A brand that sells ready-built aircraft online needs a 10-inch long-range FPV quadcopter. Its buyers fly far out over open country with video goggles and bring their own battery pack. Some also carry a small camera or a second pack. They fly in dry weather and land in grass and on gravel.

Parcels get dropped and pilots crash, so a damaged frame member must be something the customer can change at home. Returning whole aircraft would eat the margin. Customers already own packs, goggles and radios, and they buy spare boards and cameras in the trade's standard sizes, so all of these must fit.

| Subject | Target or limit |
| --- | --- |
| Volume | 10,000 a year |
| Cost | 190 USD ex works, for a 350 USD shelf price |
| Propellers | 10 inch (254 mm) |
| Carried load | 3 kg, battery pack included |
| Thrust at that load | at least twice the weight |
| Hover | at least 20 min with an 8 Ah pack as the only load |
| Mass without pack | at most 1.2 kg |
| Battery pack | six cells, 22.2 V, up to 160 x 60 mm in plan, XT60 plug, two 20 mm straps |
| Carton | 450 x 350 x 100 mm inside, propellers and long aerial taken off |
| Camera | 19 mm micro size, M2 side screws; tilt set by hand from level to at least 35 degrees up |
| Flight boards | 30.5 mm square hole pattern, M3 |
| Links | analogue video at 5.8 GHz with an SMA aerial; control at 868/915 MHz |
| Repair | one damaged frame member changed with hand tools, without soldering |

The designer's answer:

I start with the weights. With 3 kg aboard and about 1 kg of aircraft, the craft weighs 4.07 x 9.81 = 39.9 N, or 10 N a rotor in hover. Twice that is 80 N in all. For manoeuvres I size the structure for 38 N from each propeller.

**Keeping the rotors off the pack**

The pack has to lie near the middle of thrust, so it goes on top, where its underside is only 3 mm below the propeller hubs. The discs must therefore pass beside it. A square layout with motors 268 mm apart each way leaves 134 - 127 = 7 mm from the centreline to a blade tip, and a 60 mm pack needs 30. So I stretch the layout sideways: front motors at x = -122.5, y = ±175.5 mm, and rear ones at x = 145.5, y = ±168 mm. The free lane is then at least 41 mm each side. Front and rear tips on one side still pass 14 mm apart.

Folding arms would shrink the parcel, but they add four hinges with play under 38 N each. Rigid arms with the propellers off measure 394 x 305 mm, which already fits the carton, so they stay rigid.

**A frame that can be mended**

One large cross-shaped plate has the fewest joints, but one bent limb scraps all of it, and it nests badly in sheet. I use four separate arms between two short plates. The nose plate lies under the arms and the tail plate over them, and they overlap only in the middle. The four roots meet there, 0.2 mm apart, each held by three M3 screws. Left and right arms share one blank, turned over.

The staggered plates also give height where it is needed. The tail has 24 mm under the top plate: the stack screws end 20 mm up, which leaves 4 mm for the straps. The nose has 32 mm. The camera sweeps nearly 25 mm on its way to 40 degrees, so in a 24 mm nose it would stand out of the frame.

For the material I weigh carbon laminate against aluminium 7075-T6. Laminate saves about 150 g and springs back after a knock, but every piece is routed separately. Aluminium can be blanked in dies, which I estimate pay from about 3,000 aircraft a year. At 10,000 and 190 USD I take the aluminium, because the mass limit has room for it.

The rear arm is the worst case. From motor to outer root screw is 181 mm, so the moment is 38 x 181 = 6,880 N mm. The section there is 19.3 mm wide less a 3.2 mm hole, and 5 mm thick: 6,880 / (16.1 x 25 / 6) = 103 MPa. With yield near 480 MPa, the arm bends at about 175 N on the motor. A 4 mm arm would also be strong enough, but only half as stiff, so I keep 5 mm.

Across the middle, one side's motors bend the frame with 38 x (175.5 + 168) = 13,050 N mm. The plates' mid-planes are 7.5 mm apart, so the nose plate takes about 1,740 N in tension. Where the plates overlap, 44 x 2 mm is left beside the central opening, so the stress is 20 MPa.

A 2 mm brace ties the front arm to the rear arm on each side, with two screws at each end, to stiffen them against sway.

The top plate is designed for 4 x 38 x 3 / 3.9 = 117 N from the load. I use a 900 g aircraft here, its weight with a laminate frame, because a lighter craft accelerates harder. On the 67 mm between the middle standoffs, with 23 mm of metal left between the vents, a central load gives about 130 MPa at 2 mm thickness.

Plates and braces are pierced and blanked, then tumbled to break their edges, and anodised. The arms' 3.2 mm screw holes are smaller than the 5 mm sheet is thick, so the arms are blanked and then drilled in a jig. The tail plate's seats for clinch nuts are drilled too, because a punched hole opens out on the die side.

**Turning the propellers**

At 38 N a 254 mm disc needs at least 38^1.5 / √(2 x 1.225 x 0.0507) = 665 W. At a figure of merit of 0.7 that is 950 W, and at 15,500 rpm it takes 0.59 N m. A bought 3115 motor of 900 KV gives 0.0106 N m per ampere: 0.62 N m at its 58 A peak and 0.32 N m at 30 A. Laden hover needs about 0.15 N m, and twice the weight 0.31 N m. Direct drive is enough, so there is no reducer. Two bearings 20 mm apart carry each shaft. A flanged M5 lock nut holds each propeller.

Four motors at peak would draw 232 A, but an XT60 bears 180 A briefly and 60 A continuously. The flight controller is set to hold the total to 180 A for 2 s, and to 60 A root mean square over any 20 s. I estimate 120 N of thrust at 180 A, still to be tested.

**Soft pieces at nose and tail**

The camera hangs between two TPU cheeks, and the aerials sit in a TPU tail mount. Printing suits a few hundred; at 10,000 a year I mould them. Their 5.3 mm sleeves stretch over 5.5 mm standoffs, so they need no screws of their own. Wave washers press the cheeks on the camera with 20 N a side. That gives roughly 2 x 20 x 0.3 x 2 = 24 N mm of friction, against less than 1 N mm from the 6 g camera.

**Boards and leads**

Speed controller and flight controller stand on silicone grommets on the 30.5 mm square. Three motor leads run along the top of each arm under three wraps of tape. The capacitor is tied to the tail plate, and the same tie takes the pull on the battery leads, which leave through the top plate's tail notch. The video transmitter sits behind the stack over an opening in the tail plate, with the receiver behind it. The control aerial lies across the tail, and its lead has a coil of slack so that the tail mount lifts off while still plugged in.

**Assembly and repair**

Nuts are pressed in first. Then come arms and tail plate on the nose plate, screws, standoffs, braces, motors, boards, aerials, camera, top plate and pad. Long aerial and propellers go on last.

To change an arm, the owner takes off the top plate and that corner's stack nut. He cuts the tape and takes out the motor, brace and root screws. The arm slides out, and the motor stays on its leads. The spare comes with its nuts pressed in.

**Check against the brief**

- Volume: not shown. Dies and moulds suit 10,000 a year, but press, mould and assembly hours are still to be reckoned.
- Cost: not costed; parts and labour must be added up against 190 USD before release. Blanked metal, one blank for left and right arms, moulded mounts and bought motors serve it.
- Propellers: met, 254 mm.
- Carried load, 3 kg: met for strength at the arm roots and top plate; flight to be tested.
- Thrust: 120 / 39.9 = 3.0 times the weight for 2 s, by estimate; to be tested.
- Hover: at 12 A, 80 % of 8 Ah lasts 32 min by estimate; to be tested.
- Mass: met by estimate. Motors 450 g, propellers 66 g, aluminium frame 350 g, leads 40 g and the rest about 165 g make 1,070 g.
- Pack: met. The lane is 82 mm wide at its narrowest, a 160 mm pack centred at x = 10 mm ends at x = 90 mm, before the leads come up, the strap recess is 43.5 mm long, and the plug is an XT60. The top plate has holes for a small camera's mount; a second pack's fastening has yet to be designed.
- Carton: met for size, 394 x 305 x 77 mm; padding against drops needs designing and a drop test.
- Camera: met, 19 mm, 0 to 40 degrees.
- Boards: met, 30.5 mm square on M3.
- Links: connections met; range to be tested.
- Repair: met. An arm needs new tape and threadlocker. The tail plate also needs a new cable tie and new foam tape under the receiver, and the boards and motors lifted off together on their leads.

These weak spots stay open. A hard crash leaves an aluminium arm bent, to be changed for a spare. The arms' sway and twist resonances probably lie within the rotors' running speeds, so they must be calculated, the arms or braces stiffened if need be, and the gyro filtering must be proved in flight. The frame is only bolted, without dowels, and can shift by its hole clearance; a screw torque that prevents this must be set. The battery line has no fuse or switch; pulling the plug is the only way to cut it, and the brand has yet to be asked about that. There are no feet, so the craft lands on its screw heads, and gravel can spoil the sockets that a repair needs: feet must be added. The open boards keep it to dry weather.

design.py (build123d, millimetres) builds the pieces and their assembly, and ends with product, the parts list, where each made piece names the folder of its shop programs. Its other words: bodies: what moves as one, the first standing still; joins: how the copies of a body hold; joints: a tree, each at 0 in the pose drawn; holds_by: the pair that keeps a setting, or hand, or load; stops: copies that meet at the end of a range; cables: drawn only; order: each copy with the way it comes from, and how far; show: about six seconds of the product at work; in_place: wound, tied or threaded where it sits; yearly: how many are made in a year; spec: the ratings, loads, sizes and flows of such a product; drives: what moves each axis; tools: tool points with their payload; balances: it walks, flies, swims or balances. Part 1 of 2:

FILE: design.py
"""10-inch long-range FPV quadcopter, as sold without its battery. Nose toward -x, left side toward -y."""

import math

from build123d import *


BASE = (Align.CENTER, Align.CENTER, Align.MIN)
SIDES = (-1, 1)  # left, right

# Frame levels
HEAD_H = 1.65  # the frame stands on the heads of its M3 button screws
PLATE_T = 2
DECK_T = 3
ARM_T = 5
PAD_T = 2
SHORT_POST = 24
LONG_POST = ARM_T + DECK_T + SHORT_POST
ARM_Z = HEAD_H + PLATE_T
ARM_TOP = ARM_Z + ARM_T
BRACE_TOP = ARM_TOP + PLATE_T
DECK_Z = ARM_TOP + DECK_T
TOP_Z = DECK_Z + SHORT_POST
ROOF_Z = TOP_Z + PLATE_T

# Frame plan, right half
FRONT_MOTOR, FRONT_ANGLE = (-122.5, 175.5), 123
REAR_MOTOR, REAR_ANGLE = (145.5, 168), 50
NOSE_POST = (-111.5, 18.5)
FRONT_POST = (-34, 28)
REAR_POST = (33, 26)
TAIL_POST = (96, 16.5)
FRONT_BOLT = (-19, 28)
REAR_BOLT = (20.5, 26)
FRONT_BRACE = [(-76.5, 123), (-81, 129.5)]
REAR_BRACE = [(88, 111.5), (93.5, 118)]
STACK = 30.5  # the standard 30.5 mm square of flight boards
MINI_STACK = 20  # the standard 20 mm square
BAY_X = -62  # spare board place in the nose
VTX_X = 66
M3_HOLE = 3.2
M2_HOLE = 2.2
PRESS_HOLE = 4.2  # M3 self-clinching nut
BOSS_R = 4.8  # the least edge round such a nut
END_R = 4.2
CORNER_R = 1.3
LEAD_IN = 0.3  # on the mounts' seats and the propellers' bores; the frame's edges and holes are broken by tumbling

# Plate outlines: a line drawn taut round circles (x, y, r), from tail to nose; a negative r is a hollow
TOP_OUTLINE = [
    (93.5, 0, -9.5), (*TAIL_POST, END_R), (89.5, 16.7, 4), (78, 24.6, -8), (48.5, 26.6, -10), (*REAR_POST, BOSS_R),
    (22, 27, -6), (-21.5, 28, -7), (*FRONT_POST, BOSS_R), (-43, 25, -4), (-54, 25, -4), (-64.5, 31, 5.4), (-80, 28.7, -5.2),
    (-92, 27.6, 4.6), (-98, 22.5, 8), (*NOSE_POST, END_R), (-96.5, 16, -3.8), (-95, 0, -17.8)]
WAIST = [(*REAR_POST, BOSS_R), (*REAR_BOLT, BOSS_R), (1, 40, -16), (*FRONT_BOLT, BOSS_R), (*FRONT_POST, BOSS_R)]
NOSE_OUTLINE = [
    (60, 0, -26), *WAIST, (-44, 25.5, -5), (-49, 17, 3.5), (-55, 21, -3.5), (-71, 21, -3.5), (BAY_X - STACK / 2, STACK / 2, 4.4),
    (-84, 21, -3.5), (-104, 20.5, -3), (*NOSE_POST, END_R), (-114, 10.5, -3.5), (-111, 0, 6.2)]
TAIL_OUTLINE = [
    (112, 0, -17), (*TAIL_POST, END_R), (88.5, 20, -3), (VTX_X + STACK / 2, STACK / 2, BOSS_R), (74.5, 20.5, -3),
    (57.5, 20.5, -3), (VTX_X - STACK / 2, STACK / 2, BOSS_R), (43.5, 23.5, -5), *WAIST, (-60, 0, -28)]

# Top plate openings, right half
TOP_HOLES = [(-93, 26.5, 4), (-64.5, 31, 4.2), (-68.5, 0, 4)]  # x, y, d: action camera mount
TOP_WINDOWS = [[(-74, 17), (-73.5, 7.5), (-69.5, 6.5), (-64.5, 11.5), (-70, 17)], [(-59.5, 10), (-46.5, 10), (-38, 15.3), (-57, 15.3)]]
TOP_MIDDLE = [(-62, -4.6), (-49.5, -5.2), (-53, 0), (-49.5, 5.2), (-62, 4.6)]
VENT_PITCH = 20.2
VENT_W = 8.4
VENT_LEAN = 7.4
FRONT_VENTS = (-36, 5, 14.5)  # x of the first, y from, y to
REAR_VENTS = (24, 3.5, 11.2)
VENTS_IN_ROW = 3
PAD_OUTLINE = [
    (58.5, 0, -2), (60, 12, 3), (46, 21.3, -6), (33, 16.5, 5), (28, 16.5, 5), (21, 25.2, -6), (-22, 25.2, -6), (-30, 17, 5), (-34.5, 18.5, 3.5),
    (-44.2, 13, -6), (-47.5, 0, 2)]

# Lower plate openings
BAY_D = 17
BAY_SLOT = (11, 5)
BAY_SLOT_X = (-41.5, -88)
NOSE_WINDOW = [(-111.5, 0), (-103, -6), (-94.5, 0), (-103, 6)]
STACK_WINDOW = 22  # through both plates and the arms' roots
VTX_WINDOW = (38, 20.5, 4)  # length, width, corner; under the transmitter
TIE_X, TIE_WEB, TIE_SLOT = 33, 6, (5, 3)  # two slots for the cable tie

# Arms: the motor at the origin, the root toward -x
MOTOR_CIRCLE = 19  # the standard 19 mm motor foot, four M3
MOTOR_LOBE_R = 4.7
SHAFT_HOLE = 10
ARM_TIP, ARM_TIP_R = 25, 4
ARM_NECK, ARM_NECK_W, ARM_NECK_R = 28, 13.6, 30
ARM_TAPER = 0.0185  # half width gained in a millimetre
ARM_BLANK = 230
LUG_R, LUG_BLEND = BOSS_R, ARM_T / 2
ROOT_GAP, ROOT_R = 0.2, ARM_T / 2  # the four roots meet under the stack and key each other

# Side brace
BRACE_RING, BRACE_RING_D, BRACE_HOLE = (0, 121), 13.6, 4.5
BRACE_END_R = 4
BRACE_INNER = [(-69, 118.4, -4), (-8.4, 115.5, -3), (*BRACE_RING, BRACE_RING_D / 2), (8.8, 114.4, -3), (80, 108.8, -4)]
BRACE_OUTER = [(48, 321, -200), (8.6, 126.2, -3), (*BRACE_RING, BRACE_RING_D / 2), (-8.2, 127.6, -3), (-20, 325, -200)]

# Standoffs, M3 in each end
POST_D, POST_WAIST_D = 5.5, 4.6
POST_COLLAR, POST_SLOPE, POST_EDGE = 5, 1.5, 0.3
POST_TAP, POST_DRILL, POST_CORE = 8, 9.5, 2.5

# Soft mounts
SLEEVE_D, SLEEVE_BORE = 8.4, 5.3  # the sleeves stretch over the standoffs
WALL, DRAFT, SHUT_OFF = 2.5, 1, 5
LEAN = math.tan(math.radians(DRAFT))
CHEEK_H, CHEEK_KNEE, CHEEK_END, CHEEK_R = 24, 7.5, 21, 5
STOP_T = 1.5  # the rib that ends the camera's tilt
MOUNT_W, MOUNT_H, MOUNT_FRONT, MOUNT_REAR, MOUNT_FLOOR = 28, 25.5, 4.7, 32, 2
MOUNT_TAIL, MOUNT_DECK = 30.5, 5.5  # where the floor ends, and how far below the socket the antenna deck begins
HEX_DEPTH = 2  # behind the deck, a pocket keeps the SMA socket's hexagon from turning
MOUNT_CEILING, MOUNT_EAVES, MOUNT_HATCH = 27, 12.5, 9.5  # the room's height under the cradle, at the rear wall and in the dipole's hatch
FLOOR_NOTCH = (17.5, 6)  # length, half width; the SMA socket goes in through it
CRADLE_IN, CROWN_IN, CRADLE_OUT = 5, 6.5, 12  # from the middle: each of the cradle's two lugs, and the crown on it
CRADLE_NOSE, CRADLE_RIDGE = (0.8, 28.5), (11.8, 32.7)  # x, z
CRADLE_BACK, CRADLE_PROUD = (7.5, 16), 1  # up the deck, and out of it
CROWN, CROWN_ANGLE = (9.5, 4.5), 35  # length, height; it leans toward the nose from the lug's ridge
SLIT_END, SLIT_IN = 20, 10.5  # the slit that parts each lug from its side wall: x, and y of its floor
LEAD_GAP = 10  # up the deck, where the gap for the battery leads begins
MOUNT_WINDOW = [(7.5, 5), (18.5, 5), (7.5, 22)]
TOE_X, TOE_D, TOE_OUT = 27.5, 4, 16  # a round toe under each clip
SLEEVE_WINDOW = (11.5, 5.6, 14)  # z, depth from the front, height
CLIP_D, CLIP_BORE, CLIP_MOUTH, CLIP_OUT = 8.6, 4.7, 3.8, 17  # the clips pinch the dipole's body
RIB_GAP, RIB_T, RIB_END, RIB_H = 3.8, 2, 25.2, 8  # two ribs flank the dipole's stem
EDGE_R = 0.8

# Propeller 10 x 5, three blades
PROP_D, BLADES = 254, 3
HUB_D, HUB_H, HUB_BORE, HUB_DRAFT = 16, 8, 5.05, 1  # for the M5 motor shaft
HUB_POCKET_R, HUB_POCKET_D, HUB_POCKET_H, HUB_POCKETS = 5.2, 2.4, 5.5, 6
BLADE_LAND, BLADE_CAMBER = 0.7, 0.035
BLADE = [  # radius, y and z of the leading edge, y and z of the trailing edge, thickness
    (5, -4.5, 6.2, 4.5, 1.9, 3), (12, -7, 6.6, 6.5, 1.4, 3), (20, -9, 7, 9, 1, 3), (30, -10.8, 7.2, 11, 0.7, 2.8),
    (40, -12, 7.3, 11.5, 0.7, 2.7), (52, -12.4, 7.2, 10.3, 1.1, 2.5), (64, -12, 6.9, 8.7, 1.7, 2.3), (78, -11, 6.6, 6.9, 2.2, 2.1),
    (92, -9.6, 6.1, 5.2, 2.8, 1.8), (106, -7.7, 5.5, 3.8, 3.2, 1.5), (117, -5.5, 4.9, 2.8, 3.4, 1.3),
    (124, -2.9, 4.5, 2.2, 3.6, 1.1), (PROP_D / 2, -0.4, 4.1, 1.9, 3.7, 1)]
AIRFOIL = [(0, 0), (0.05, 0.42), (0.15, 0.8), (0.33, 1), (0.55, 0.86), (0.78, 0.48), (1, 0)]  # share of chord, share of thickness

# Motor 3115, 900 KV
BELL_D, BELL_Z, RING_T = 37, 8.5, 1.1
RIM_Z, RIM_TOP, RIM_T = 26.5, 29.7, 1.2
SEAT_Z, SEAT_D, SPOKE_W, SPOKE_T, SPOKES = 34, 12, 5.2, 2, 6  # the propeller's seat is serrated; it is drawn flat
SPOKE_SLOT, SPOKE_BEVEL, RIM_GROOVE = 2, 0.5, 0.3
SHAFT_D, STUD_H, COLLAR_TOP = 5, 16, 29.5
STATOR_D, STATOR_H, STATOR_Z, TEETH, TOOTH_W, YOKE_D = 31, 15, 10, 12, 2, 17
COIL_END, MAGNETS, MAGNET_W, AIR_GAP = 2.2, 14, 5.6, 0.25
FOOT_D, FOOT_H, TUBE_D, TUBE_TOP = 29, 5, 13.5, 28
BEARING_D, BEARING_H, BEARING_Z = 11, 5, 3  # 685ZZ
NUT_FLANGE_D, NUT_AF, NUT_HEX_H, NUT_H = 11.8, 8, 5, 7.1  # DIN 6926 M5

# Leads and tape
PHASE_D, BATTERY_D, CAP_WIRE_D, SIGNAL_D, COAX_D, THIN_COAX_D = 2.2, 4.2, 1.6, 0.8, 1.8, 1.1
LEAD_ROOM = 2  # round the battery leads, where they pass the transmitter's fins and the top plate
TAPE_W, TAPE_T = 18, 0.3
OUTER_TAPE, FRONT_TAPES, REAR_TAPES = 44, (90, 152), (97, 158)  # from the motor

# Stack
PRESS_NUT_H = 1.5
BOARD_T, BOARD_HOLE, BOARD_R = 1.6, 4, 3.5
GROMMET_D, GROMMET_BELOW, GROMMET_ABOVE = 6.2, 3.4, 2
GROMMET_H = GROMMET_BELOW + BOARD_T + GROMMET_ABOVE  # as fitted: the stack nuts squeeze it from 8
STACK_Z = DECK_Z + PRESS_NUT_H
ESC_Z = STACK_Z + GROMMET_BELOW
FC_Z = ESC_Z + GROMMET_H
ESC_L, ESC_W, FC_W = 44, 42, 38
PHASE_PADS = (2.2, 5.9, 9.6)  # along each side, ahead of and behind the middle
PHASE_PAD, SUPPLY_PAD, PAD_H = (2.8, 3.6), (4.6, 8.6), 0.4
BATTERY_PAD = (19.5, 6)
CAP_D, CAP_L, CAP_X, CAP_PITCH, CAP_LEG = 10, 20, 23.5, 5, 1.5
TIE_W, TIE_T, TIE_HEAD = 2.5, 1, (4.7, 5, 3.6)  # cable tie 2.5 x 100
TIED_LEAD, TIED_SLOPE = (4.4, DECK_Z + 11.4), 0.35  # y, z of a battery lead on the capacitor's shoulder
SH_PITCH, SH_DEPTH, SH_H, SH_PLUG_OUT, SH_INSET = 1, 4.3, 2.9, 2, 0.8  # JST SH
FC_SOCKETS = {"esc": (180, -3.5, 8), "camera": (180, 7, 3), "video": (0, 5.5, 5), "radio": (0, -5.5, 4), "spare": (90, 0, 6)}  # edge, place along it, ways
PLUG_GRIP = 0.04
USB_W, USB_L, USB_H = 9, 7.3, 3.2  # USB-C

# Camera, 19 mm micro size
CAMERA_W, CAMERA_BACK, CAMERA_FRONT = 19, 5.5, 13.5
LENS_D, GLASS_D, LENS_NECK_D = 14, 11.5, 11.6
LOCK_RING, LOCK_FLUTES = (5.3, 7.3), 24  # ahead of the pivot
CAMERA_AT, CAMERA_TILT, CAMERA_MOST = (-99, 0, ARM_Z + 17), 12, 40
WASHER_T = 0.5  # the wave washers under the camera screws, pressed to 20 N and drawn flat
CAMERA_PLUG = (-4, 7)  # y, z on its back

# Video transmitter and receiver
SPACER_D, SPACER_H = 6, 5
VTX_Z = DECK_Z + SPACER_H
VTX_W, VTX_CASE_W, VTX_EAR_T, VTX_CASE_H, VTX_FIN_H = 37, 30, 2.5, 7, 2.5
VTX_SOCKET_Y, VTX_COAX_X, VTX_COAX_Z = 8.5, -6, 4.8
MMCX_D, MMCX_DEPTH, COAX_GRIP = 2.4, 2.5, 0.01
RX_X, RX_SIZE, RX_TAPE_T = 90.5, (11, 18, 3), 1  # behind the transmitter, out of its heat
RX_BOARD_T, RX_BARE = 1, 4.5  # the board's end stands out of the sleeve, with the antenna socket
UFL_D, UFL_SOCKET_H, UFL_H, UFL_TAIL = 2, 1.25, 2.4, 3.5  # U.FL

# Antennas and battery plug
SMA_AT, SMA_ANGLE = (124, 0, DECK_Z + 20.5), 47
SMA_D, SMA_HOLE, SMA_AF, SMA_OUT, SMA_NUT_H, SMA_TAIL = 6.35, 6.5, 8, 8.5, 1.8, 8  # SMA, 1/4-36
WHIP_PLUG, WHIP_SLEEVE, WHIP_L, WHIP_D = (3.5, 13), 31, 148, 3.2
WHIP_HEAD_D, WHIP_HEAD_H = 17, 13.5
DIPOLE_AT, DIPOLE_SPAN, DIPOLE_BODY_D, DIPOLE_BODY_L = (124, 0, DECK_Z + 6.5), 152, 5, 36
XT60_AT, XT60_ANGLE = (126.5, 0, DECK_Z + 47), 37
XT60_W, XT60_T, XT60_L, XT60_SHEATH, XT60_PITCH, XT60_PIN = 15.8, 8.2, 14.5, 9.5, 7.2, 3.5  # XT60
SHEATH_TAPER = 0.7


def both(*places):
    """Each place on the left and on the right."""
    return [(x, side * y) for x, y in places for side in SIDES]


def square(x, size):
    return both((x - size / 2, size / 2), (x + size / 2, size / 2))


def mirrored(half):
    return half + [(x, -y, r) for x, y, r in reversed(half) if y]


def taut(circles):
    """The face inside a line drawn counter-clockwise round the circles."""
    pairs = list(zip(circles, circles[1:] + circles[:1]))
    ways = [math.atan2(b[1] - a[1], b[0] - a[0]) + math.asin((a[2] - b[2]) / math.dist(a[:2], b[:2])) for a, b in pairs]
    touch = lambda c, way: (c[0] + c[2] * math.sin(way), c[1] - c[2] * math.cos(way))
    edges = []
    for (a, b), before, way in zip(pairs, ways[-1:] + ways, ways):
        hand = math.copysign(1, a[2])
        wrap = hand * (hand * (way - before) % math.tau)
        edges.append(Edge.make_three_point_arc(touch(a, before), touch(a, before + wrap / 2), touch(a, way)))
        edges.append(Edge.make_line(touch(a, way), touch(b, way)))
    return Face(Wire(edges))


def window(corners, radius=CORNER_R):
    face = Face(Wire.make_polygon(corners))
    face = face if face.normal_at().Z > 0 else Face(Wire.make_polygon(corners[::-1]))
    return face.fillet_2d(radius, face.vertices()) if radius else face


def window_pair(corners):
    return [window([(x, side * y) for x, y in corners]) for side in SIDES]


def vents():
    """The slanted slots of the top plate, in pairs from nose to tail."""
    rows = [(x + k * VENT_PITCH, y0, y1) for x, y0, y1 in (FRONT_VENTS, REAR_VENTS) for k in range(VENTS_IN_ROW)]
    return [face for x, y0, y1 in rows for face in window_pair([(x, y0), (x + VENT_W, y0), (x + VENT_W + VENT_LEAN, y1), (x + VENT_LEAN, y1)])]


def make_top_plate():
    with BuildPart() as plate:
        with BuildSketch():
            add(taut(mirrored(TOP_OUTLINE)))
            add([*vents(), window(TOP_MIDDLE), *(face for w in TOP_WINDOWS for face in window_pair(w))], mode=Mode.SUBTRACT)
            for x, y, d in TOP_HOLES:
                with Locations(*set(both((x, y)))):
                    Circle(d / 2, mode=Mode.SUBTRACT)
            with Locations(*both(NOSE_POST, FRONT_POST, REAR_POST, TAIL_POST)):
                Circle(M3_HOLE / 2, mode=Mode.SUBTRACT)
        extrude(amount=PLATE_T)
    return plate.part


def make_battery_pad():
    with BuildPart() as pad:
        with BuildSketch():
            add(taut(mirrored(PAD_OUTLINE)))
            add(vents()[:-2], mode=Mode.SUBTRACT)
        extrude(amount=PAD_T)
    return pad.part


def make_nose_plate():
    with BuildPart() as plate:
        with BuildSketch():
            add(taut(mirrored(NOSE_OUTLINE)))
            add(window(NOSE_WINDOW, 2), mode=Mode.SUBTRACT)
            Circle(STACK_WINDOW / 2, mode=Mode.SUBTRACT)
            with Locations((BAY_X, 0)):
                Circle(BAY_D / 2, mode=Mode.SUBTRACT)
            with Locations(*[(x, 0) for x in BAY_SLOT_X]):
                SlotOverall(*BAY_SLOT, rotation=90, mode=Mode.SUBTRACT)
            with Locations(*both(NOSE_POST, FRONT_POST, REAR_POST, FRONT_BOLT, REAR_BOLT), *square(0, STACK), *square(BAY_X, STACK)):
                Circle(M3_HOLE / 2, mode=Mode.SUBTRACT)
            with Locations(*square(BAY_X, MINI_STACK)):
                Circle(M2_HOLE / 2, mode=Mode.SUBTRACT)
        extrude(amount=PLATE_T)
    return plate.part


PRESS_NUTS = [*both(FRONT_BOLT, REAR_BOLT), *square(0, STACK)]


def make_tail_plate():
    with BuildPart() as plate:
        with BuildSketch():
            add(taut(mirrored(TAIL_OUTLINE)))
            Circle(STACK_WINDOW / 2, mode=Mode.SUBTRACT)
            with Locations(*both((TIE_X, (TIE_WEB + TIE_SLOT[1]) / 2))):
                SlotOverall(*TIE_SLOT, mode=Mode.SUBTRACT)
            with Locations(*both(FRONT_POST, REAR_POST, TAIL_POST)):
                Circle(M3_HOLE / 2, mode=Mode.SUBTRACT)
            with Locations((VTX_X, 0)):
                RectangleRounded(*VTX_WINDOW, mode=Mode.SUBTRACT)
            with Locations(*PRESS_NUTS, *square(VTX_X, STACK)):
                Circle(PRESS_HOLE / 2, mode=Mode.SUBTRACT)
        extrude(amount=DECK_T)
    return plate.part


def arm_half_width(distance):
    return ARM_NECK_W / 2 + (distance - ARM_NECK) * ARM_TAPER


def arm(motor, angle, root_holes, brace_holes):
    """A right arm; turned over, it is the left one."""
    frame = (Pos(*motor) * Rot(0, 0, angle)).inverse()
    local = lambda p: tuple((frame * Pos(*p)).position)[:2]
    lobe = MOTOR_CIRCLE / 2 / math.sqrt(2)
    head = [(ARM_TIP - ARM_TIP_R, 0, ARM_TIP_R), (lobe, lobe, MOTOR_LOBE_R), (0, 3 * MOTOR_LOBE_R, -MOTOR_LOBE_R), (-lobe, lobe, MOTOR_LOBE_R),
            (-ARM_NECK, ARM_NECK_W / 2 + ARM_NECK_R, -ARM_NECK_R), (-ARM_BLANK, arm_half_width(ARM_BLANK) - 1, 1)]
    lugs, end = [local(p) for p in brace_holes], math.copysign(1, motor[0])
    with BuildPart() as part:
        with BuildSketch() as outline:
            add(taut(mirrored(head)))
            with Locations(Pos((Vector(lugs[0]) + Vector(lugs[1])) / 2)):
                SlotCenterToCenter(math.dist(*lugs), 2 * LUG_R)
            fillet([v for v in outline.vertices() if lugs[0][0] - 2 * LUG_R < v.X < lugs[1][0] + 2 * LUG_R and abs(v.Y) < arm_half_width(-v.X) + 0.1], LUG_BLEND)
            with Locations(frame * Pos(end * (ARM_BLANK + ROOT_GAP / 2), ARM_BLANK + ROOT_GAP / 2)):
                Rectangle(2 * ARM_BLANK, 2 * ARM_BLANK, mode=Mode.INTERSECT)
            with Locations(frame):
                Circle(STACK_WINDOW / 2, mode=Mode.SUBTRACT)
            fillet([v for v in outline.vertices() if v.X < local(root_holes[0])[0]], ROOT_R)
            Circle(SHAFT_HOLE / 2, mode=Mode.SUBTRACT)
            with Locations(*square(0, 2 * lobe), *map(local, root_holes), local((end * STACK / 2, STACK / 2))):
                Circle(M3_HOLE / 2, mode=Mode.SUBTRACT)
            with Locations(*lugs):
                Circle(PRESS_HOLE / 2, mode=Mode.SUBTRACT)
        extrude(amount=ARM_T)
    return part.part


def make_front_arm():
    return arm(FRONT_MOTOR, FRONT_ANGLE, [FRONT_POST, FRONT_BOLT], FRONT_BRACE)


def make_rear_arm():
    return arm(REAR_MOTOR, REAR_ANGLE, [REAR_POST, REAR_BOLT], REAR_BRACE)


def make_side_brace():
    ends = lambda holes: [(*p, BRACE_END_R) for p in holes]
    with BuildPart() as brace:
        with BuildSketch():
            with Locations((0, -BRACE_RING[1])):
                add(taut([*ends(FRONT_BRACE[::-1]), *BRACE_INNER, *ends(REAR_BRACE), *BRACE_OUTER]))
                with Locations(*FRONT_BRACE, *REAR_BRACE):
                    Circle(M3_HOLE / 2, mode=Mode.SUBTRACT)
            Circle(BRACE_HOLE / 2, mode=Mode.SUBTRACT)
        extrude(amount=PLATE_T)
    return brace.part


def turned(profile):
    """A face of (radius, z) corners, to be revolved about z."""
    return Face(Wire.make_polygon([(r, 0, z) for r, z in profile]))


def sleeve_bore(length):
    r = SLEEVE_BORE / 2
    return Solid.revolve(turned([(0, 0), (r + LEAD_IN, 0), (r, LEAD_IN), (r, length), (0, length)]), 360, Axis.Z)


CHEEK_FACE = CAMERA_W / 2 - NOSE_POST[1]
CHEEK_FRONT = [(-WALL / 2, -WALL / 2), (CHEEK_KNEE - 1, CHEEK_FACE)]
CHEEK_ROOT = [(SLEEVE_D / 2 + WALL * math.tan(math.radians(SHUT_OFF)), -WALL), (SLEEVE_D / 2, 0)]


def make_right_cheek():
    pivot = (CAMERA_AT[0] - NOSE_POST[0], CAMERA_AT[2] - ARM_Z)
    with BuildPart() as cheek:
        with BuildSketch() as plan:
            add(window([*CHEEK_FRONT, (CHEEK_END, CHEEK_FACE), (CHEEK_END, CHEEK_FACE + WALL), (CHEEK_KNEE, CHEEK_FACE + WALL), *CHEEK_ROOT], 0))
            fillet([v for v in plan.vertices() if abs(v.X - CHEEK_KNEE) < 2], 2)
        extrude(amount=CHEEK_H)
        fillet(cheek.edges().filter_by(Axis.Y).group_by(Axis.X)[-1].sort_by(Axis.Z)[-1], CHEEK_R)
        with BuildSketch(Plane.XZ.offset(-CHEEK_FACE)):
            back, most = pivot[0] + CAMERA_BACK, math.radians(CAMERA_MOST)
            crest = pivot[1] - CAMERA_BACK * math.tan(most / 2)
            add(window([(back, 0), (CHEEK_END, 0), (CHEEK_END, crest + (CHEEK_END - back) / math.tan(most)), (back, crest)], 0))
        extrude(amount=STOP_T)
        Cylinder(SLEEVE_D / 2, LONG_POST, align=BASE)
        add(sleeve_bore(LONG_POST), mode=Mode.SUBTRACT)
        with BuildSketch(Plane.XZ):
            with Locations(pivot):
                Circle(M2_HOLE / 2)
        extrude(amount=NOSE_POST[1], mode=Mode.SUBTRACT)
    return cheek.part


def make_left_cheek():
    with BuildPart() as cheek:
        add(make_right_cheek())
        mirror(about=Plane.XZ, mode=Mode.REPLACE)
    return cheek.part


# The tail mount's origin lies between the tail standoffs' feet
MOUNT_SMA = Pos(SMA_AT[0] - TAIL_POST[0], 0, SMA_AT[2] - DECK_Z) * Rot(0, 90 - SMA_ANGLE, 0)
MOUNT_CLIP = (DIPOLE_AT[0] - TAIL_POST[0], DIPOLE_AT[2] - DECK_Z)
MOUNT_HEEL = MOUNT_FRONT + WALL


def deck(along, depth=0):
    """x and z of a point up the antenna deck from the socket, and behind its face."""
    point = (MOUNT_SMA * Pos(-along, 0, -depth)).position
    return point.X, point.Z


def deck_at(z, depth):
    return deck((z - deck(0, depth)[1]) / math.cos(math.radians(SMA_ANGLE)), depth)


def ceiling(x):
    return x, MOUNT_CEILING - x * LEAN


MOUNT_BACK = [(MOUNT_HEEL, 0), (MOUNT_TAIL, (MOUNT_TAIL - MOUNT_HEEL) * LEAN), (MOUNT_REAR, MOUNT_CLIP[1]), deck(-MOUNT_DECK)]
CRADLE_REAR = [deck(CRADLE_BACK[0], 1), *(deck(along, -CRADLE_PROUD) for along in CRADLE_BACK), CRADLE_RIDGE]


def drafted(side_view, half, y=0):
    """A side view's corners, drawn out to each side of y: by half at the mount's front, and by less toward its rear."""
    wide = lambda x: half - (x - MOUNT_FRONT) * LEAN
    return Solid.make_loft([Wire.make_polygon([(x, y + side * wide(x), z) for x, z in side_view]) for side in SIDES], ruled=True)


def mount_openings():
    """In the side view: the window and the dipole's keyhole."""
    with BuildSketch() as openings:
        add(window(MOUNT_WINDOW, EDGE_R))
        with Locations(MOUNT_CLIP):
            Circle(CLIP_BORE / 2)
            jaw = [(0, CLIP_MOUTH / 2), (CLIP_BORE / 2, CLIP_MOUTH / 2), (CLIP_D, CLIP_MOUTH + 0.5)]
            add(window(jaw + [(x, -z) for x, z in reversed(jaw)], 0))
    return openings.sketch


def cradle_slit():
    return window([(0, MOUNT_H), (SLIT_END, MOUNT_H), ceiling(SLIT_END), ceiling(0)], 0)


def socket_seat():
    """The SMA socket's hole, and the pocket that holds four flats of its hexagon; the upper two fall away toward the nose, where the core leaves."""
    def hexagon(depth, grow):
        r, slant = (SMA_AF / 2 + grow) / math.cos(math.pi / 6), depth * math.tan(math.radians(SMA_ANGLE + DRAFT))
        corners = [Vector(r, 0, -WALL - depth).rotate(Axis.Z, 60 * k) for k in range(6)]
        return Face(Wire.make_polygon([p - Vector(slant * (p.X < 0), 0) for p in corners]))

    with BuildPart() as seat:
        loft([hexagon(0, 0), hexagon(HEX_DEPTH - LEAD_IN, 0), hexagon(HEX_DEPTH + LEAD_IN, 2 * LEAD_IN)], ruled=True)
        Cylinder(SMA_HOLE / 2, 2 * WALL)
    return MOUNT_SMA * seat.part


def make_tail_mount():
    """Antenna deck, dipole clips and an empty cradle for a satellite receiver: two stepped lugs, with the battery leads between them."""
    half, inside, post, behind = MOUNT_W / 2, MOUNT_W / 2 - WALL, TAIL_POST[1], WALL + HEX_DEPTH
    floor = lambda x: (x, MOUNT_FLOOR + (x - MOUNT_FRONT) * LEAN)
    corner = ceiling(deck_at(MOUNT_CEILING, behind)[0] / (1 - LEAN * math.tan(math.radians(SMA_ANGLE))))
    eaves, past = deck_at(MOUNT_EAVES, behind), MOUNT_REAR + WALL
    with BuildPart() as crowns:
        with BuildSketch(Plane.XZ) as crown:
            with Locations(CRADLE_RIDGE):
                Rectangle(*CROWN, rotation=CROWN_ANGLE, align=(Align.MAX, Align.MIN))
            fillet(crown.vertices().sort_by(Axis.Y)[-1], EDGE_R)
        extrude(amount=CRADLE_OUT, both=True)
        add(drafted([(0, 0), (past, 0), (past, 2 * MOUNT_H), (0, 2 * MOUNT_H)], CROWN_IN), mode=Mode.SUBTRACT)
    with BuildPart() as mount:
        with BuildSketch(Plane.XZ) as side_view:
            add(window([(MOUNT_FRONT, 0), *MOUNT_BACK, deck_at(MOUNT_H, 0), (MOUNT_FRONT, MOUNT_H)], 0))
            fillet([v for v in side_view.vertices() if v.X > MOUNT_TAIL and v.Y > MOUNT_HATCH], 2 * EDGE_R)
        extrude(amount=half, both=True)
        with BuildSketch(Plane.XZ):
            add(window([*CRADLE_REAR, CRADLE_NOSE, ceiling(CRADLE_NOSE[0]), corner, deck_at(MOUNT_H - 1, behind)], 0))
        extrude(amount=CRADLE_OUT, both=True)
        add(crowns.part)
        add(drafted([floor(0), floor(past), (past, MOUNT_HATCH - (past - eaves[0]) * LEAN), (eaves[0], MOUNT_HATCH), eaves, corner, ceiling(0)], inside), mode=Mode.SUBTRACT)
        low = deck(LEAD_GAP, 2 * WALL)
        add(drafted([deck(LEAD_GAP, -WALL), deck(MOUNT_REAR, -WALL), (0, deck(MOUNT_REAR)[1]), (0, low[1]), low], CRADLE_IN), mode=Mode.SUBTRACT)
        add(drafted([(0, -WALL), (FLOOR_NOTCH[0], -WALL), (FLOOR_NOTCH[0], WALL), (0, WALL)], FLOOR_NOTCH[1]), mode=Mode.SUBTRACT)
        with BuildSketch():
            for side in SIDES:
                add(window([(0, side * (post - SLEEVE_D / 2)), (MOUNT_FRONT, side * inside), (MOUNT_HEEL, side * half), (WALL, side * (post + 1))], 0))
            with Locations(*both((0, post))):
                Circle(SLEEVE_D / 2)
        extrude(amount=SHORT_POST)
        for side in SIDES:
            with BuildSketch(Plane.XZ.offset(side * SLIT_IN)):
                add(cradle_slit())
            extrude(amount=side * half, mode=Mode.SUBTRACT)
            for centre, d, out in ((MOUNT_CLIP, CLIP_D, CLIP_OUT), ((TOE_X, TOE_D / 2), TOE_D, TOE_OUT)):
                with BuildSketch(Plane.XZ.offset(side * CRADLE_OUT)):
                    with Locations(centre):
                        Circle(d / 2)
                extrude(amount=side * (out - CRADLE_OUT))
            with Locations((0, side * post)):
                add(sleeve_bore(SHORT_POST), mode=Mode.SUBTRACT)
            with BuildSketch(Plane.XZ.offset(side * post)):
                z, width, height = SLEEVE_WINDOW
                with Locations((-SLEEVE_D / 2, z)):
                    Ellipse(width, height / 2)
            extrude(amount=side * SLEEVE_D, mode=Mode.SUBTRACT)
        with BuildSketch(Plane.XZ):
            add(mount_openings())
        extrude(amount=CLIP_OUT, both=True, mode=Mode.SUBTRACT)
        rib = [(FLOOR_NOTCH[0] + 1, MOUNT_FLOOR), (RIB_END, MOUNT_FLOOR), (RIB_END, RIB_H)]
        for side in SIDES:
            with BuildSketch(Plane.XZ.offset(side * RIB_GAP / 2)):
                add(window(rib, 0))
            extrude(amount=side * RIB_T)
        add(socket_seat(), mode=Mode.SUBTRACT)
    return mount.part


def make_flight_controller():
    with BuildPart() as board:
        with BuildSketch():
            RectangleRounded(FC_W, FC_W, BOARD_R)
            with Locations(*square(0, STACK)):
                Circle(BOARD_HOLE / 2, mode=Mode.SUBTRACT)
        extrude(amount=BOARD_T)
    return board.part


# Bought: propellers and motor

def blade_line(row, side):
    """Points from leading to trailing edge on the blade's back (1) or face (-1)."""
    r, y0, z0, y1, z1, thick = row
    mean = lambda t: z0 + (z1 - z0) * t + BLADE_CAMBER * (y1 - y0) * 4 * t * (1 - t)
    return [Vector(r, y0 + (y1 - y0) * t, mean(t) + side * (BLADE_LAND + (thick - BLADE_LAND) * share) / 2) for t, share in AIRFOIL]


def blade_spline(points):
    return Edge.make_spline(points, parameters=[t for t, _ in AIRFOIL])


def blade_section(row):
    back, face = blade_line(row, 1), blade_line(row, -1)
    return Face(Wire([blade_spline(back), Edge.make_line(back[-1], face[-1]), blade_spline(face), Edge.make_line(face[0], back[0])]))


def make_cw_propeller():
    with BuildPart() as blade:
        loft([blade_section(row) for row in BLADE])
    lean = math.tan(math.radians(HUB_DRAFT))
    with BuildPart() as propeller:
        Cone(HUB_D / 2, HUB_D / 2 - HUB_H * lean, HUB_H, align=BASE)
        with PolarLocations(0, BLADES):
            add(blade.part)
        Cylinder(HUB_BORE / 2, HUB_H, align=BASE, mode=Mode.SUBTRACT)
        Cone(HUB_BORE / 2 + LEAD_IN, HUB_BORE / 2 - LEAD_IN, 2 * LEAD_IN, align=BASE, mode=Mode.SUBTRACT)
        with PolarLocations(HUB_POCKET_R, HUB_POCKETS, 180 / HUB_POCKETS):
            Cone(HUB_POCKET_D / 2, HUB_POCKET_D / 2 - HUB_POCKET_H * lean, HUB_POCKET_H, align=BASE, mode=Mode.SUBTRACT)
    return propeller.part


def make_ccw_propeller():
    with BuildPart() as propeller:
        add(make_cw_propeller())
        mirror(about=Plane.XZ, mode=Mode.REPLACE)
    return propeller.part


def make_motor_base():
    with BuildPart() as base:
        with BuildSketch():
            Circle(TUBE_D / 2 + 1)
            with PolarLocations(0, 2, 45, 180):
                SlotOverall(FOOT_D - 1.5, 7)
        extrude(amount=FOOT_H)
        with Locations((-FOOT_D / 4, 0, 1)):
            Box(FOOT_D / 2 - 1, 3 * PHASE_D + 1, FOOT_H - 1, align=BASE)  # outlet of the three leads
        Cylinder(TUBE_D / 2, TUBE_TOP, align=BASE)
        Cylinder(BEARING_D / 2 - 1, TUBE_TOP, align=BASE, mode=Mode.SUBTRACT)
        Cylinder(BEARING_D / 2, BEARING_Z + BEARING_H, align=BASE, mode=Mode.SUBTRACT)
        with Locations((0, 0, TUBE_TOP - BEARING_H)):
            Cylinder(BEARING_D / 2, BEARING_H, align=BASE, mode=Mode.SUBTRACT)
        with PolarLocations(MOTOR_CIRCLE / 2, 4, 45):
            Cylinder(1.5, FOOT_H, align=BASE, mode=Mode.SUBTRACT)
    return base.part


def make_motor_stator():
    with BuildPart() as stator:
        with BuildSketch(Plane.XY.offset(STATOR_Z)):
            Circle(STATOR_D / 2)
            Circle(STATOR_D / 2 - 0.8, mode=Mode.SUBTRACT)
            with PolarLocations(STATOR_D / 2, TEETH, 180 / TEETH):
                Rectangle(3, 1.6, mode=Mode.SUBTRACT)
            with PolarLocations(STATOR_D / 4, TEETH):
                Rectangle(STATOR_D / 2 - 1, TOOTH_W)
            Circle(YOKE_D / 2)
            Circle(TUBE_D / 2, mode=Mode.SUBTRACT)
        extrude(amount=STATOR_H)
    return stator.part


def make_motor_windings():
    first, last = YOKE_D / 2 + 0.1, STATOR_D / 2 - 1.3
    with BuildPart() as coil:
        for r in (first, last):
            with BuildSketch(Plane.YZ.offset(r)):
                with Locations((0, STATOR_Z + STATOR_H / 2)):
                    RectangleRounded(0.49 * r, STATOR_H + 2 * COIL_END, 0.2 * r)
        loft()
        with Locations((0, 0, STATOR_Z)):
            Box(STATOR_D, TOOTH_W, STATOR_H, align=BASE, mode=Mode.SUBTRACT)
    with BuildPart() as windings:
        with PolarLocations(0, TEETH):
            add(coil.part)
        with BuildSketch(Plane.XY.offset(STATOR_Z - COIL_END - 1)):
            Circle(first + 3.5)
            Circle(first + 1.5, mode=Mode.SUBTRACT)  # the wires from coil to coil
        extrude(amount=1.6)
    return windings.part


def make_motor_bearing():
    with BuildPart() as bearing:
        Cylinder(BEARING_D / 2, BEARING_H, align=BASE)
        Cylinder(SHAFT_D / 2 + 0.02, BEARING_H, align=BASE, mode=Mode.SUBTRACT)
    return bearing.part


def make_motor_ring():
    """The steel flux ring with its magnets."""
    with BuildPart() as ring:
        with BuildSketch(Plane.XY.offset(BELL_Z)):
            Circle(BELL_D / 2)
            Circle(BELL_D / 2 - RING_T, mode=Mode.SUBTRACT)
        extrude(amount=RIM_Z - BELL_Z)
        with PolarLocations(STATOR_D / 2 + AIR_GAP, MAGNETS):
            with Locations((0, 0, STATOR_Z)):
                Box(2, MAGNET_W, STATOR_H, align=(Align.MIN, Align.CENTER, Align.MIN))
    return ring.part


def make_motor_cage():
    """The ring that spaces the magnets and joins flux ring and cap."""
    r, seam = BELL_D / 2, RIM_Z + 1.5
    with BuildPart() as cage:
        revolve(turned([(r - RING_T, STATOR_Z + STATOR_H), (r - RING_T, RIM_Z), (r, RIM_Z), (r, seam - RIM_GROOVE), (r - RIM_GROOVE, seam), (r, seam + RIM_GROOVE),
                        (r, RIM_TOP - 0.8), (r - 0.6, RIM_TOP),
                        (r - RIM_T, RIM_TOP), (r - RIM_T, RIM_Z + 1), (r - 2.4, RIM_Z + 1), (r - 2.4, STATOR_Z + STATOR_H)]), Axis.Z)
    return cage.part


def make_motor_cap():
    r, seat = BELL_D / 2 - RIM_T, SEAT_D / 2
    with BuildPart() as cap:
        revolve(turned([(SHAFT_D / 2, COLLAR_TOP), (4.5, COLLAR_TOP), (seat, SEAT_Z - 1 - SPOKE_T), (r - 2, RIM_TOP - 1.4), (r - 1, RIM_Z + 1), (r, RIM_Z + 1),
                        (r, RIM_TOP), (r - 1, RIM_TOP + 0.4), (seat + 0.5, SEAT_Z - 1), (seat, SEAT_Z), (SHAFT_D / 2, SEAT_Z)]), Axis.Z)
        with BuildSketch(Plane.XY.offset(RIM_Z)) as windows:
            Circle(r - 1.4)
            with PolarLocations(0, SPOKES // 2, 0, 180):
                Rectangle(BELL_D, SPOKE_W + 2 * SPOKE_BEVEL, mode=Mode.SUBTRACT)
            Circle(seat + 1.3, mode=Mode.SUBTRACT)
            fillet(windows.vertices(), 0.2)
        extrude(amount=SEAT_Z, mode=Mode.SUBTRACT)
        crown = cap.faces().filter_by(GeomType.CONE).sort_by(lambda face: (len(face.inner_wires()), face.center(CenterOf.BOUNDING_BOX).Z))[-1]
        chamfer([edge for wire in crown.inner_wires() for edge in wire.edges()], SPOKE_BEVEL)
        with PolarLocations(r - 4.5, SPOKES):
            with Locations((0, 0, RIM_Z)):
                Box(6, SPOKE_SLOT, SEAT_Z, align=BASE, mode=Mode.SUBTRACT)
    return cap.part


def make_motor_shaft():
    r, top = SHAFT_D / 2, SEAT_Z + STUD_H
    with BuildPart() as shaft:
        revolve(turned([(0, 0.8), (3.5, 0.8), (3.5, BEARING_Z - 0.1), (r, BEARING_Z - 0.1), (r, TUBE_TOP + 0.1), (3.5, TUBE_TOP + 0.1), (3.5, COLLAR_TOP),
                        (r, COLLAR_TOP), (r, top - 0.4), (r - 0.4, top), (1.2, top), (1.2, top - 4), (0, top - 4)]), Axis.Z)
    return shaft.part


def make_propeller_nut():
    with BuildPart() as nut:
        with BuildSketch():
            RegularPolygon(NUT_AF / 2, 6, major_radius=False)
        extrude(amount=NUT_HEX_H)
        revolve(turned([(0, 0), (NUT_FLANGE_D / 2, 0), (NUT_FLANGE_D / 2, 1), (NUT_AF / 2 - 0.2, 2.2), (NUT_AF / 2 - 0.2, NUT_H), (0, NUT_H)]), Axis.Z)
        fillet(nut.edges().group_by(Axis.Z)[-1], 0.8)
        Cylinder(SHAFT_D / 2, NUT_H, align=BASE, mode=Mode.SUBTRACT)
    return nut.part


# Bought: standoffs, fasteners, tape and tie

def standoff(length):
    r, waist = POST_D / 2, POST_WAIST_D / 2
    end = [(0, POST_DRILL + 0.3 * POST_CORE), (POST_CORE / 2, POST_DRILL), (POST_CORE / 2, POST_TAP), (1.5, POST_TAP), (1.5, 0),
           (r - POST_EDGE, 0), (r, POST_EDGE), (r, POST_COLLAR), (waist, POST_COLLAR + POST_SLOPE)]
    with BuildPart() as post:
        revolve(turned(end + [(x, length - z) for x, z in reversed(end)]), Axis.Z)
    return post.part


def make_short_standoff():
    return standoff(SHORT_POST)


def make_long_standoff():
    return standoff(LONG_POST)


def cap_screw(d, length):
    head, key = {2: (3.8, 1.5), 3: (5.5, 2.5)}[d]
    with BuildPart() as screw:
        revolve(turned([(0, -length), (0.38 * d, -length), (d / 2, 0.12 * d - length), (d / 2, 0), (head / 2, 0), (head / 2, 0.9 * d), (head / 2 - 0.1 * d, d), (0, d)]), Axis.Z)
        with BuildSketch(Plane.XY.offset(d)):
            RegularPolygon(key / 2, 6, major_radius=False)
        extrude(amount=-0.55 * d, mode=Mode.SUBTRACT)
    return screw.part


def button_screw(length):
    with BuildPart() as screw:
        with BuildSketch(Plane.XZ):
            with BuildLine():
                Polyline((1.3, 1.65), (0, 1.65), (0, -length), (1.15, -length), (1.5, 0.36 - length), (1.5, 0), (2.85, 0), (2.85, 0.3))
                RadiusArc((2.85, 0.3), (1.3, 1.65), -3)
            make_face()
        revolve(axis=Axis.Z)
        with BuildSketch(Plane.XY.offset(1.65)):
            RegularPolygon(1, 6, major_radius=False)
        extrude(amount=-1.1, mode=Mode.SUBTRACT)
    return screw.part


def make_lock_nut():
    with BuildPart() as nut:
        with BuildSketch():
            RegularPolygon(2.75, 6, major_radius=False)
        extrude(amount=2.4)
        Cylinder(2.6, 4, align=BASE)
        fillet(nut.edges().group_by(Axis.Z)[-1], 0.5)
        Cylinder(1.5, 4, align=BASE, mode=Mode.SUBTRACT)
    return nut.part


def make_wave_washer():
    with BuildPart() as washer:
        Cylinder(2.5, WASHER_T, align=BASE)
        Cylinder(M2_HOLE / 2, WASHER_T, align=BASE, mode=Mode.SUBTRACT)
    return washer.part


def make_press_nut():
    with BuildPart() as nut:
        revolve(turned([(1.5, -0.9), (PRESS_HOLE / 2, -0.9), (PRESS_HOLE / 2, 0), (3.15, 0), (3.15, PRESS_NUT_H), (1.5, PRESS_NUT_H)]), Axis.Z)
    return nut.part


def make_spacer():
    with BuildPart() as spacer:
        Cylinder(SPACER_D / 2, SPACER_H, align=BASE)
        chamfer(spacer.edges().filter_by(GeomType.CIRCLE), 0.2)
        Cylinder(M3_HOLE / 2, SPACER_H, align=BASE, mode=Mode.SUBTRACT)
    return spacer.part


def make_grommet():
    r, neck, top = GROMMET_D / 2, BOARD_HOLE / 2, GROMMET_BELOW + BOARD_T
    with BuildPart() as grommet:
        revolve(turned([(1.55, 0), (r - 0.4, 0), (r, 0.4), (r, GROMMET_BELOW), (neck, GROMMET_BELOW), (neck, top), (r, top), (r, GROMMET_H - 0.4), (r - 0.4, GROMMET_H), (1.55, GROMMET_H)]), Axis.Z)
    return grommet.part


def tape(distance):
    """A wrap round an arm and its three leads."""
    def section(x, grow):
        w, ridge, top = arm_half_width(distance - x) + grow, 1.5 * PHASE_D + grow / 2, ARM_T + PHASE_D + 0.1 + grow
        return Face(Wire.make_polygon([(x, y, z) for y, z in [(-w, -grow), (w, -grow), (w, ARM_T + grow), (ridge, top), (-ridge, top), (-w, ARM_T + grow)]]))

    with BuildPart() as wrap:
        loft([section(side * TAPE_W / 2, TAPE_T) for side in SIDES])
        loft([section(side * TAPE_W / 2, 0) for side in SIDES], mode=Mode.SUBTRACT)
    return wrap.part


def make_cable_tie():
    """It holds the capacitor down and takes the pull on the battery leads; its head lies under the tail plate, at the origin."""
    y, z = TIED_LEAD[0], TIED_LEAD[1] - ARM_TOP + TIED_SLOPE * TIE_W / 2
    right = [(TIE_WEB / 2, 0, 0), (0, DECK_T + CAP_D / 2, CAP_D / 2), (y, z, BATTERY_D / 2)]
    loop = lambda grow: taut([(a, b, r + grow) for a, b, r in right + [(-a, b, r) for a, b, r in reversed(right)]])
    with BuildPart() as tie:
        with BuildSketch(Plane.YZ):
            add(loop(TIE_T))
            add(loop(0.01), mode=Mode.SUBTRACT)
        extrude(amount=TIE_W / 2, both=True)
        Box(*TIE_HEAD, align=(Align.CENTER, Align.CENTER, Align.MAX))
    return tie.part


# Bought: electrics

def make_speed_controller():
    """Four channels of six transistors, a gate driver and a processor."""
    with BuildPart() as esc:
        with BuildSketch():
            RectangleRounded(ESC_L, ESC_W, BOARD_R)
            with Locations(*square(0, STACK)):
                Circle(BOARD_HOLE / 2, mode=Mode.SUBTRACT)
        extrude(amount=BOARD_T)
        for z in (-1, BOARD_T):
            with Locations(*[(x, y, z) for x, y in both(*[(side * p, 13.5) for p in PHASE_PADS for side in SIDES])]):
                Box(3.3, 5, 1, align=BASE)  # transistors
            with Locations(*[(x, y, z) for x, y in square(0, 10)]):
                Box(4, 4, 1, align=BASE)  # processors below, gate drivers above
        with Locations((0, 0, BOARD_T)):
            with GridLocations(2.6, 18.6, 8, 2):
                Box(1.6, 2.4, 1.4, align=BASE)  # ceramic capacitors
        with Locations((13, 0, BOARD_T)):
            Box(3.2, 6.4, 0.8, align=BASE)  # current shunt
    return esc.part


def solder_pad(length, width):
    with BuildPart() as pad:
        with BuildSketch():
            RectangleRounded(length, width, 0.6)
        extrude(amount=PAD_H)
    return pad.part

def make_capacitor():
    """It lies along x, with its cropped legs toward the tail."""
    with BuildPart() as capacitor:
        with BuildSketch(Plane.YZ):
            Circle(CAP_D / 2)
        extrude(amount=CAP_L)
        fillet(capacitor.edges().filter_by(GeomType.CIRCLE), 0.6)
        with BuildSketch(Plane.YZ.offset(CAP_L)):
            with GridLocations(CAP_PITCH, 0, 2, 1):
                Circle(0.3)
        extrude(amount=CAP_LEG)
    return capacitor.part


def socket(ways):
    """JST SH, side entry: the mouth at x = 0 faces +x."""
    with BuildPart() as body:
        Box(SH_DEPTH, ways * SH_PITCH + 2, SH_H, align=(Align.MAX, Align.CENTER, Align.MIN))
        with Locations((0, 0, 0.5)):
            Box(3, ways * SH_PITCH + 0.8, SH_H - 1, align=(Align.MAX, Align.CENTER, Align.MIN), mode=Mode.SUBTRACT)
    return body.part


def plug(ways):
    with BuildPart() as body:
        with Locations((0, 0, 0.5)):
            Box(3, ways * SH_PITCH + 0.8 + PLUG_GRIP, SH_H - 1, align=(Align.MAX, Align.CENTER, Align.MIN))
        with Locations((0, 0, 0.1)):
            Box(SH_PLUG_OUT, ways * SH_PITCH + 2, SH_H - 0.2, align=(Align.MIN, Align.CENTER, Align.MIN))
    return body.part


def make_usb_socket():
    with BuildPart() as usb:
        with BuildSketch(Plane.YZ):
            with Locations((0, USB_H / 2)):
                RectangleRounded(USB_W, USB_H, 1.3)
        extrude(amount=-USB_L)
        with BuildSketch(Plane.YZ):
            with Locations((0, USB_H / 2)):
                RectangleRounded(USB_W - 0.6, USB_H - 0.6, 1.1)
                Rectangle(6.7, 0.7, mode=Mode.SUBTRACT)
        extrude(amount=1 - USB_L, mode=Mode.SUBTRACT)
    return usb.part


def make_camera():
    """It looks toward -x and tilts about its two side screws at the origin."""
    with BuildPart() as camera:
        with BuildSketch(Plane.YZ.offset(CAMERA_BACK)):
            RectangleRounded(CAMERA_W, CAMERA_W, 1.5)
        extrude(amount=-CAMERA_BACK - 2.5)
        chamfer(camera.edges().group_by(Axis.X)[0], 0.4)
        for x, size, radius in ((-2.5, CAMERA_W - 1.5, 2), (-5, LENS_D, 5)):
            with BuildSketch(Plane.YZ.offset(x)):
                RectangleRounded(size, size, radius)
        loft()
        r, neck, (ring_back, ring_front) = LENS_D / 2, LENS_NECK_D / 2, LOCK_RING
        with BuildSketch():
            add(window([(-5, 0), (-5, neck), (-ring_back, neck), (-ring_back, r), (-ring_front, r), (-ring_front, neck), (-9.5, neck), (-10.7, r), (0.5 - CAMERA_FRONT, r),
                        (-CAMERA_FRONT, r - 0.5), (-CAMERA_FRONT, GLASS_D / 2), (1 - CAMERA_FRONT, GLASS_D / 2), (1 - CAMERA_FRONT, 0)], 0))
        revolve(axis=Axis.X)
        with BuildSketch(Plane.YZ.offset(-ring_back)):
            with PolarLocations(r, LOCK_FLUTES):
                Circle(0.45)
        extrude(amount=ring_back - ring_front, mode=Mode.SUBTRACT)
        with Locations(*[Pos(0, side * CAMERA_W / 2, 0) * Rot(90, 0, 0) for side in SIDES]):
            Cylinder(1, 9, mode=Mode.SUBTRACT)
    return camera.part


def make_camera_glass():
    with BuildPart() as glass:
        with BuildSketch():
            with BuildLine():
                Polyline((-CAMERA_FRONT, 0), (1 - CAMERA_FRONT, 0), (1 - CAMERA_FRONT, GLASS_D / 2), (0.7 - CAMERA_FRONT, GLASS_D / 2))
                TangentArc((-CAMERA_FRONT, 0), (0.7 - CAMERA_FRONT, GLASS_D / 2), tangent=(0, 1))
            make_face()
        revolve(axis=Axis.X)
    return glass.part


def make_video_transmitter():
    with BuildPart() as vtx:
        with BuildSketch():
            Rectangle(VTX_W, VTX_CASE_W)
            with Locations(*square(0, STACK)):
                Circle(SPACER_D / 2 + 0.3)
        extrude(amount=VTX_EAR_T)
        with BuildSketch():
            Rectangle(VTX_W, VTX_CASE_W)
            with Locations(*square(0, STACK + 2)):
                RectangleRounded(9, 9, 3, mode=Mode.SUBTRACT)
        extrude(amount=VTX_CASE_H)
        with Locations((0, 0, VTX_CASE_H)):
            with GridLocations(0, 3, 1, 8):
                Box(VTX_W - 3, 1.2, VTX_FIN_H, align=BASE)
        with Locations(*square(0, STACK)):
            Cylinder(M3_HOLE / 2, VTX_CASE_H, align=BASE, mode=Mode.SUBTRACT)
        with Locations(Pos(VTX_COAX_X, VTX_CASE_W / 2, VTX_COAX_Z) * Rot(90, 0, 0)):
            Cylinder(MMCX_D / 2, MMCX_DEPTH + 0.2, align=BASE, mode=Mode.SUBTRACT)
    return vtx.part


def make_coax_plug():
    """MMCX, right angle: it enters along -y and its lead leaves along +x."""
    with BuildPart() as body:
        with Locations(Rot(-90, 0, 0)):
            Cylinder(1.8, 2.5, align=BASE)
            Cylinder((MMCX_D + COAX_GRIP) / 2, 2 * MMCX_DEPTH)
        with Locations((0, 4.3, 0)):
            Box(3.8, 3.8, 3.8)
            with Locations(Rot(0, 90, 0)):
                Cylinder(1.4, 7, align=BASE)
    return body.part


def make_channel_button():
    with BuildPart() as button:
        Box(7, 2, 3.5, align=(Align.CENTER, Align.MAX, Align.CENTER))
        with Locations(Rot(90, 0, 0)):
            Cylinder(1, 3, align=BASE)
    return button.part


def make_receiver():
    """In its heat-shrink sleeve, on foam tape."""
    with BuildPart() as receiver:
        with Locations((0, 0, RX_TAPE_T)):
            Box(*RX_SIZE, align=BASE)
        fillet(receiver.edges().filter_by(Axis.Y), 1)
        Box(RX_SIZE[0] - 2, RX_SIZE[1] - 2, RX_TAPE_T, align=BASE)
        with Locations((0, (RX_BARE - RX_SIZE[1]) / 2, RX_TAPE_T + RX_BOARD_T)):
            Box(RX_SIZE[0], RX_BARE, RX_SIZE[2], align=BASE, mode=Mode.SUBTRACT)
    return receiver.part


def make_receiver_socket():
    with BuildPart() as body:
        Cylinder(UFL_D / 2, UFL_SOCKET_H, align=BASE)
        chamfer(body.edges().group_by(Axis.Z)[-1], 0.15)
        Box(2.6, 2.6, 0.35, align=BASE)
    return body.part


def make_dipole_plug():
    """U.FL: it is pressed on from above, and its lead leaves along +x."""
    with BuildPart() as body:
        with Locations((0, 0, 0.4)):
            Cylinder(1.4, UFL_H - 0.4, align=BASE)
        with Locations((0, 0, UFL_H)):
            Box(UFL_TAIL, 1.6, 1.4, align=(Align.MIN, Align.CENTER, Align.MAX))
        Cylinder((UFL_D - COAX_GRIP) / 2, UFL_SOCKET_H, align=BASE, mode=Mode.SUBTRACT)
    return body.part


def make_sma_socket():
    with BuildPart() as body:
        with BuildSketch(Plane.XY.offset(-WALL)):
            RegularPolygon(SMA_AF / 2, 6, major_radius=False)
        extrude(amount=-HEX_DEPTH)
        revolve(turned([(0, -WALL - SMA_TAIL), (1.6, -WALL - SMA_TAIL), (1.6, -WALL), (SMA_D / 2, -WALL), (SMA_D / 2, SMA_OUT), (0, SMA_OUT)]), Axis.Z)
    return body.part


def make_sma_nut():
    with BuildPart() as nut:
        with BuildSketch():
            RegularPolygon(SMA_AF / 2, 6, major_radius=False, rotation=30)
            Circle(SMA_D / 2, mode=Mode.SUBTRACT)
        extrude(amount=SMA_NUT_H)
    return nut.part


def make_antenna_plug():
    with BuildPart() as body:
        with BuildSketch(Plane.XY.offset(WHIP_PLUG[0])):
            RegularPolygon(SMA_AF / 2, 6, major_radius=False, rotation=30)
        extrude(amount=6)
        r, low = SMA_AF / 2 - 0.1, WHIP_PLUG[0]
        revolve(turned([(0, low), (r, low), (r, low + 1.5), (r + 1, low + 2.1), (r + 1, low + 5.4), (r, low + 6), (0, low + 6)]), Axis.Z, mode=Mode.INTERSECT)
        with Locations((0, 0, SMA_OUT)):
            Cylinder(3.2, WHIP_PLUG[1] - SMA_OUT, align=BASE)
        Cylinder(SMA_D / 2, SMA_OUT, align=BASE, mode=Mode.SUBTRACT)
    return body.part


def make_video_antenna():
    r, head, top = WHIP_D / 2, WHIP_HEAD_D / 2, WHIP_L + WHIP_HEAD_H
    with BuildPart() as antenna:
        revolve(turned([(0, WHIP_PLUG[1]), (2.6, WHIP_PLUG[1]), (2.3, WHIP_SLEEVE), (r, WHIP_SLEEVE + 1), (r, WHIP_L - 5), (2.6, WHIP_L - 4), (2.6, WHIP_L),
                        (head, WHIP_L), (head, top), (0, top)]), Axis.Z)
        fillet([e for e in antenna.edges().filter_by(GeomType.CIRCLE) if e.radius > head - 0.1], 0.8)
    return antenna.part


def make_dipole():
    end, body = DIPOLE_SPAN / 2, DIPOLE_BODY_L / 2
    half = [(DIPOLE_BODY_D / 2, body), (0.6, body + 2), (0.6, end - 12), (1, end - 11.5), (1, end), (0, end)]
    with BuildPart() as dipole:
        with BuildSketch():
            add(window(half + [(r, -y) for r, y in reversed(half)], 0))
        revolve(axis=Axis.Y)
        with Locations(Rot(0, -90, 0)):
            Cylinder(1.8, 9, align=BASE)
    return dipole.part


def xt60_section(grow=0):
    w, t = XT60_W / 2 + grow, XT60_T / 2 + grow
    return window([(-t, -w), (t, -w), (t, w - 2.4), (t - 2.4, w), (2.4 - t, w), (-t, w - 2.4)], 0.6)


def make_xt60_housing():
    with BuildPart() as housing:
        with BuildSketch(Plane.XY.offset(XT60_SHEATH)):
            add(xt60_section())
        extrude(amount=XT60_L)
        with BuildSketch(Plane.XY.offset(XT60_SHEATH + XT60_L)):
            add(xt60_section(-0.9))
        extrude(amount=-8, mode=Mode.SUBTRACT)
        with Locations(*both((0, XT60_PITCH / 2))):
            Cylinder(XT60_PIN / 2, XT60_SHEATH + XT60_L, align=BASE, mode=Mode.SUBTRACT)
    return housing.part


def make_xt60_sheath():
    with BuildPart() as sheath:
        for z, grow in ((0, -SHEATH_TAPER), (XT60_SHEATH - 2, 0), (XT60_SHEATH, 0)):
            with BuildSketch(Plane.XY.offset(z)):
                add(xt60_section(grow))
        loft(ruled=True)
        with Locations(*both((0, XT60_PITCH / 2))):
            Cylinder(BATTERY_D / 2 + 0.2, XT60_SHEATH, align=BASE, mode=Mode.SUBTRACT)
    return sheath.part


def make_xt60_pin():
    with BuildPart() as pin:
        with Locations((0, 0, XT60_SHEATH / 2)):
            Cylinder(XT60_PIN / 2, XT60_SHEATH / 2 + XT60_L - 1, align=BASE)
        fillet(pin.edges().group_by(Axis.Z)[-1], 1)
    return pin.part


# Places. Rotors: front left, front right, rear left, rear right
ROTORS = [(motor, angle, side) for motor, angle in ((FRONT_MOTOR, FRONT_ANGLE), (REAR_MOTOR, REAR_ANGLE)) for side in SIDES]
ROTOR_NAMES = ["front left", "front right", "rear left", "rear right"]
ROTOR_TURNS = [0, 0.5, 62.5, 53]
MOTORS = [Pos(x, side * y, ARM_TOP) * Rot(0, 0, side * angle) for (x, y), angle, side in ROTORS]
BELLS = [Pos(x, side * y, ARM_TOP) * Rot(0, 0, turn) for ((x, y), _, side), turn in zip(ROTORS, ROTOR_TURNS)]
OVER = Rot(180, 0, 0)
CAMERA = Pos(*CAMERA_AT) * Rot(0, CAMERA_TILT, 0)
CAMERA_PIVOTS = [CAMERA * Pos(0, side * (CAMERA_W / 2 + WALL), 0) * Rot(-90 * side, 0, 0) for side in SIDES]
SMA = Pos(*SMA_AT) * Rot(0, 90 - SMA_ANGLE, 0)
XT60 = Pos(*XT60_AT) * Rot(0, 90 - XT60_ANGLE, 0)
VTX = Pos(VTX_X, 0, VTX_Z)
COAX = VTX * Pos(VTX_COAX_X, VTX_CASE_W / 2, VTX_COAX_Z)
UFL = Pos(RX_X, (RX_BARE - RX_SIZE[1]) / 2, DECK_Z + RX_TAPE_T + RX_BOARD_T)
CAPACITOR = Pos(CAP_X, 0, DECK_Z + CAP_D / 2)
USB = Rot(0, 0, -90) * Pos(FC_W / 2, 0, FC_Z + BOARD_T)
SOCKETS = {name: Rot(0, 0, edge) * Pos(FC_W / 2 - SH_INSET, along, FC_Z + BOARD_T) for name, (edge, along, _) in FC_SOCKETS.items()}
SOCKETS["on esc"] = Rot(0, 0, 180) * Pos(ESC_L / 2, FC_SOCKETS["esc"][1], ESC_Z + BOARD_T)
SOCKETS["on camera"] = CAMERA * Pos(CAMERA_BACK + SH_DEPTH, CAMERA_PLUG[0], CAMERA_PLUG[1] - SH_H / 2)
SOCKETS["on vtx"] = VTX * Pos(-VTX_W / 2 - SH_DEPTH, VTX_SOCKET_Y, 1) * Rot(0, 0, 180)


def flat(place, side, thickness):
    """A flat piece hung under its place; turned over on the left side."""
    return place * (OVER if side < 0 else Pos(0, 0, -thickness))
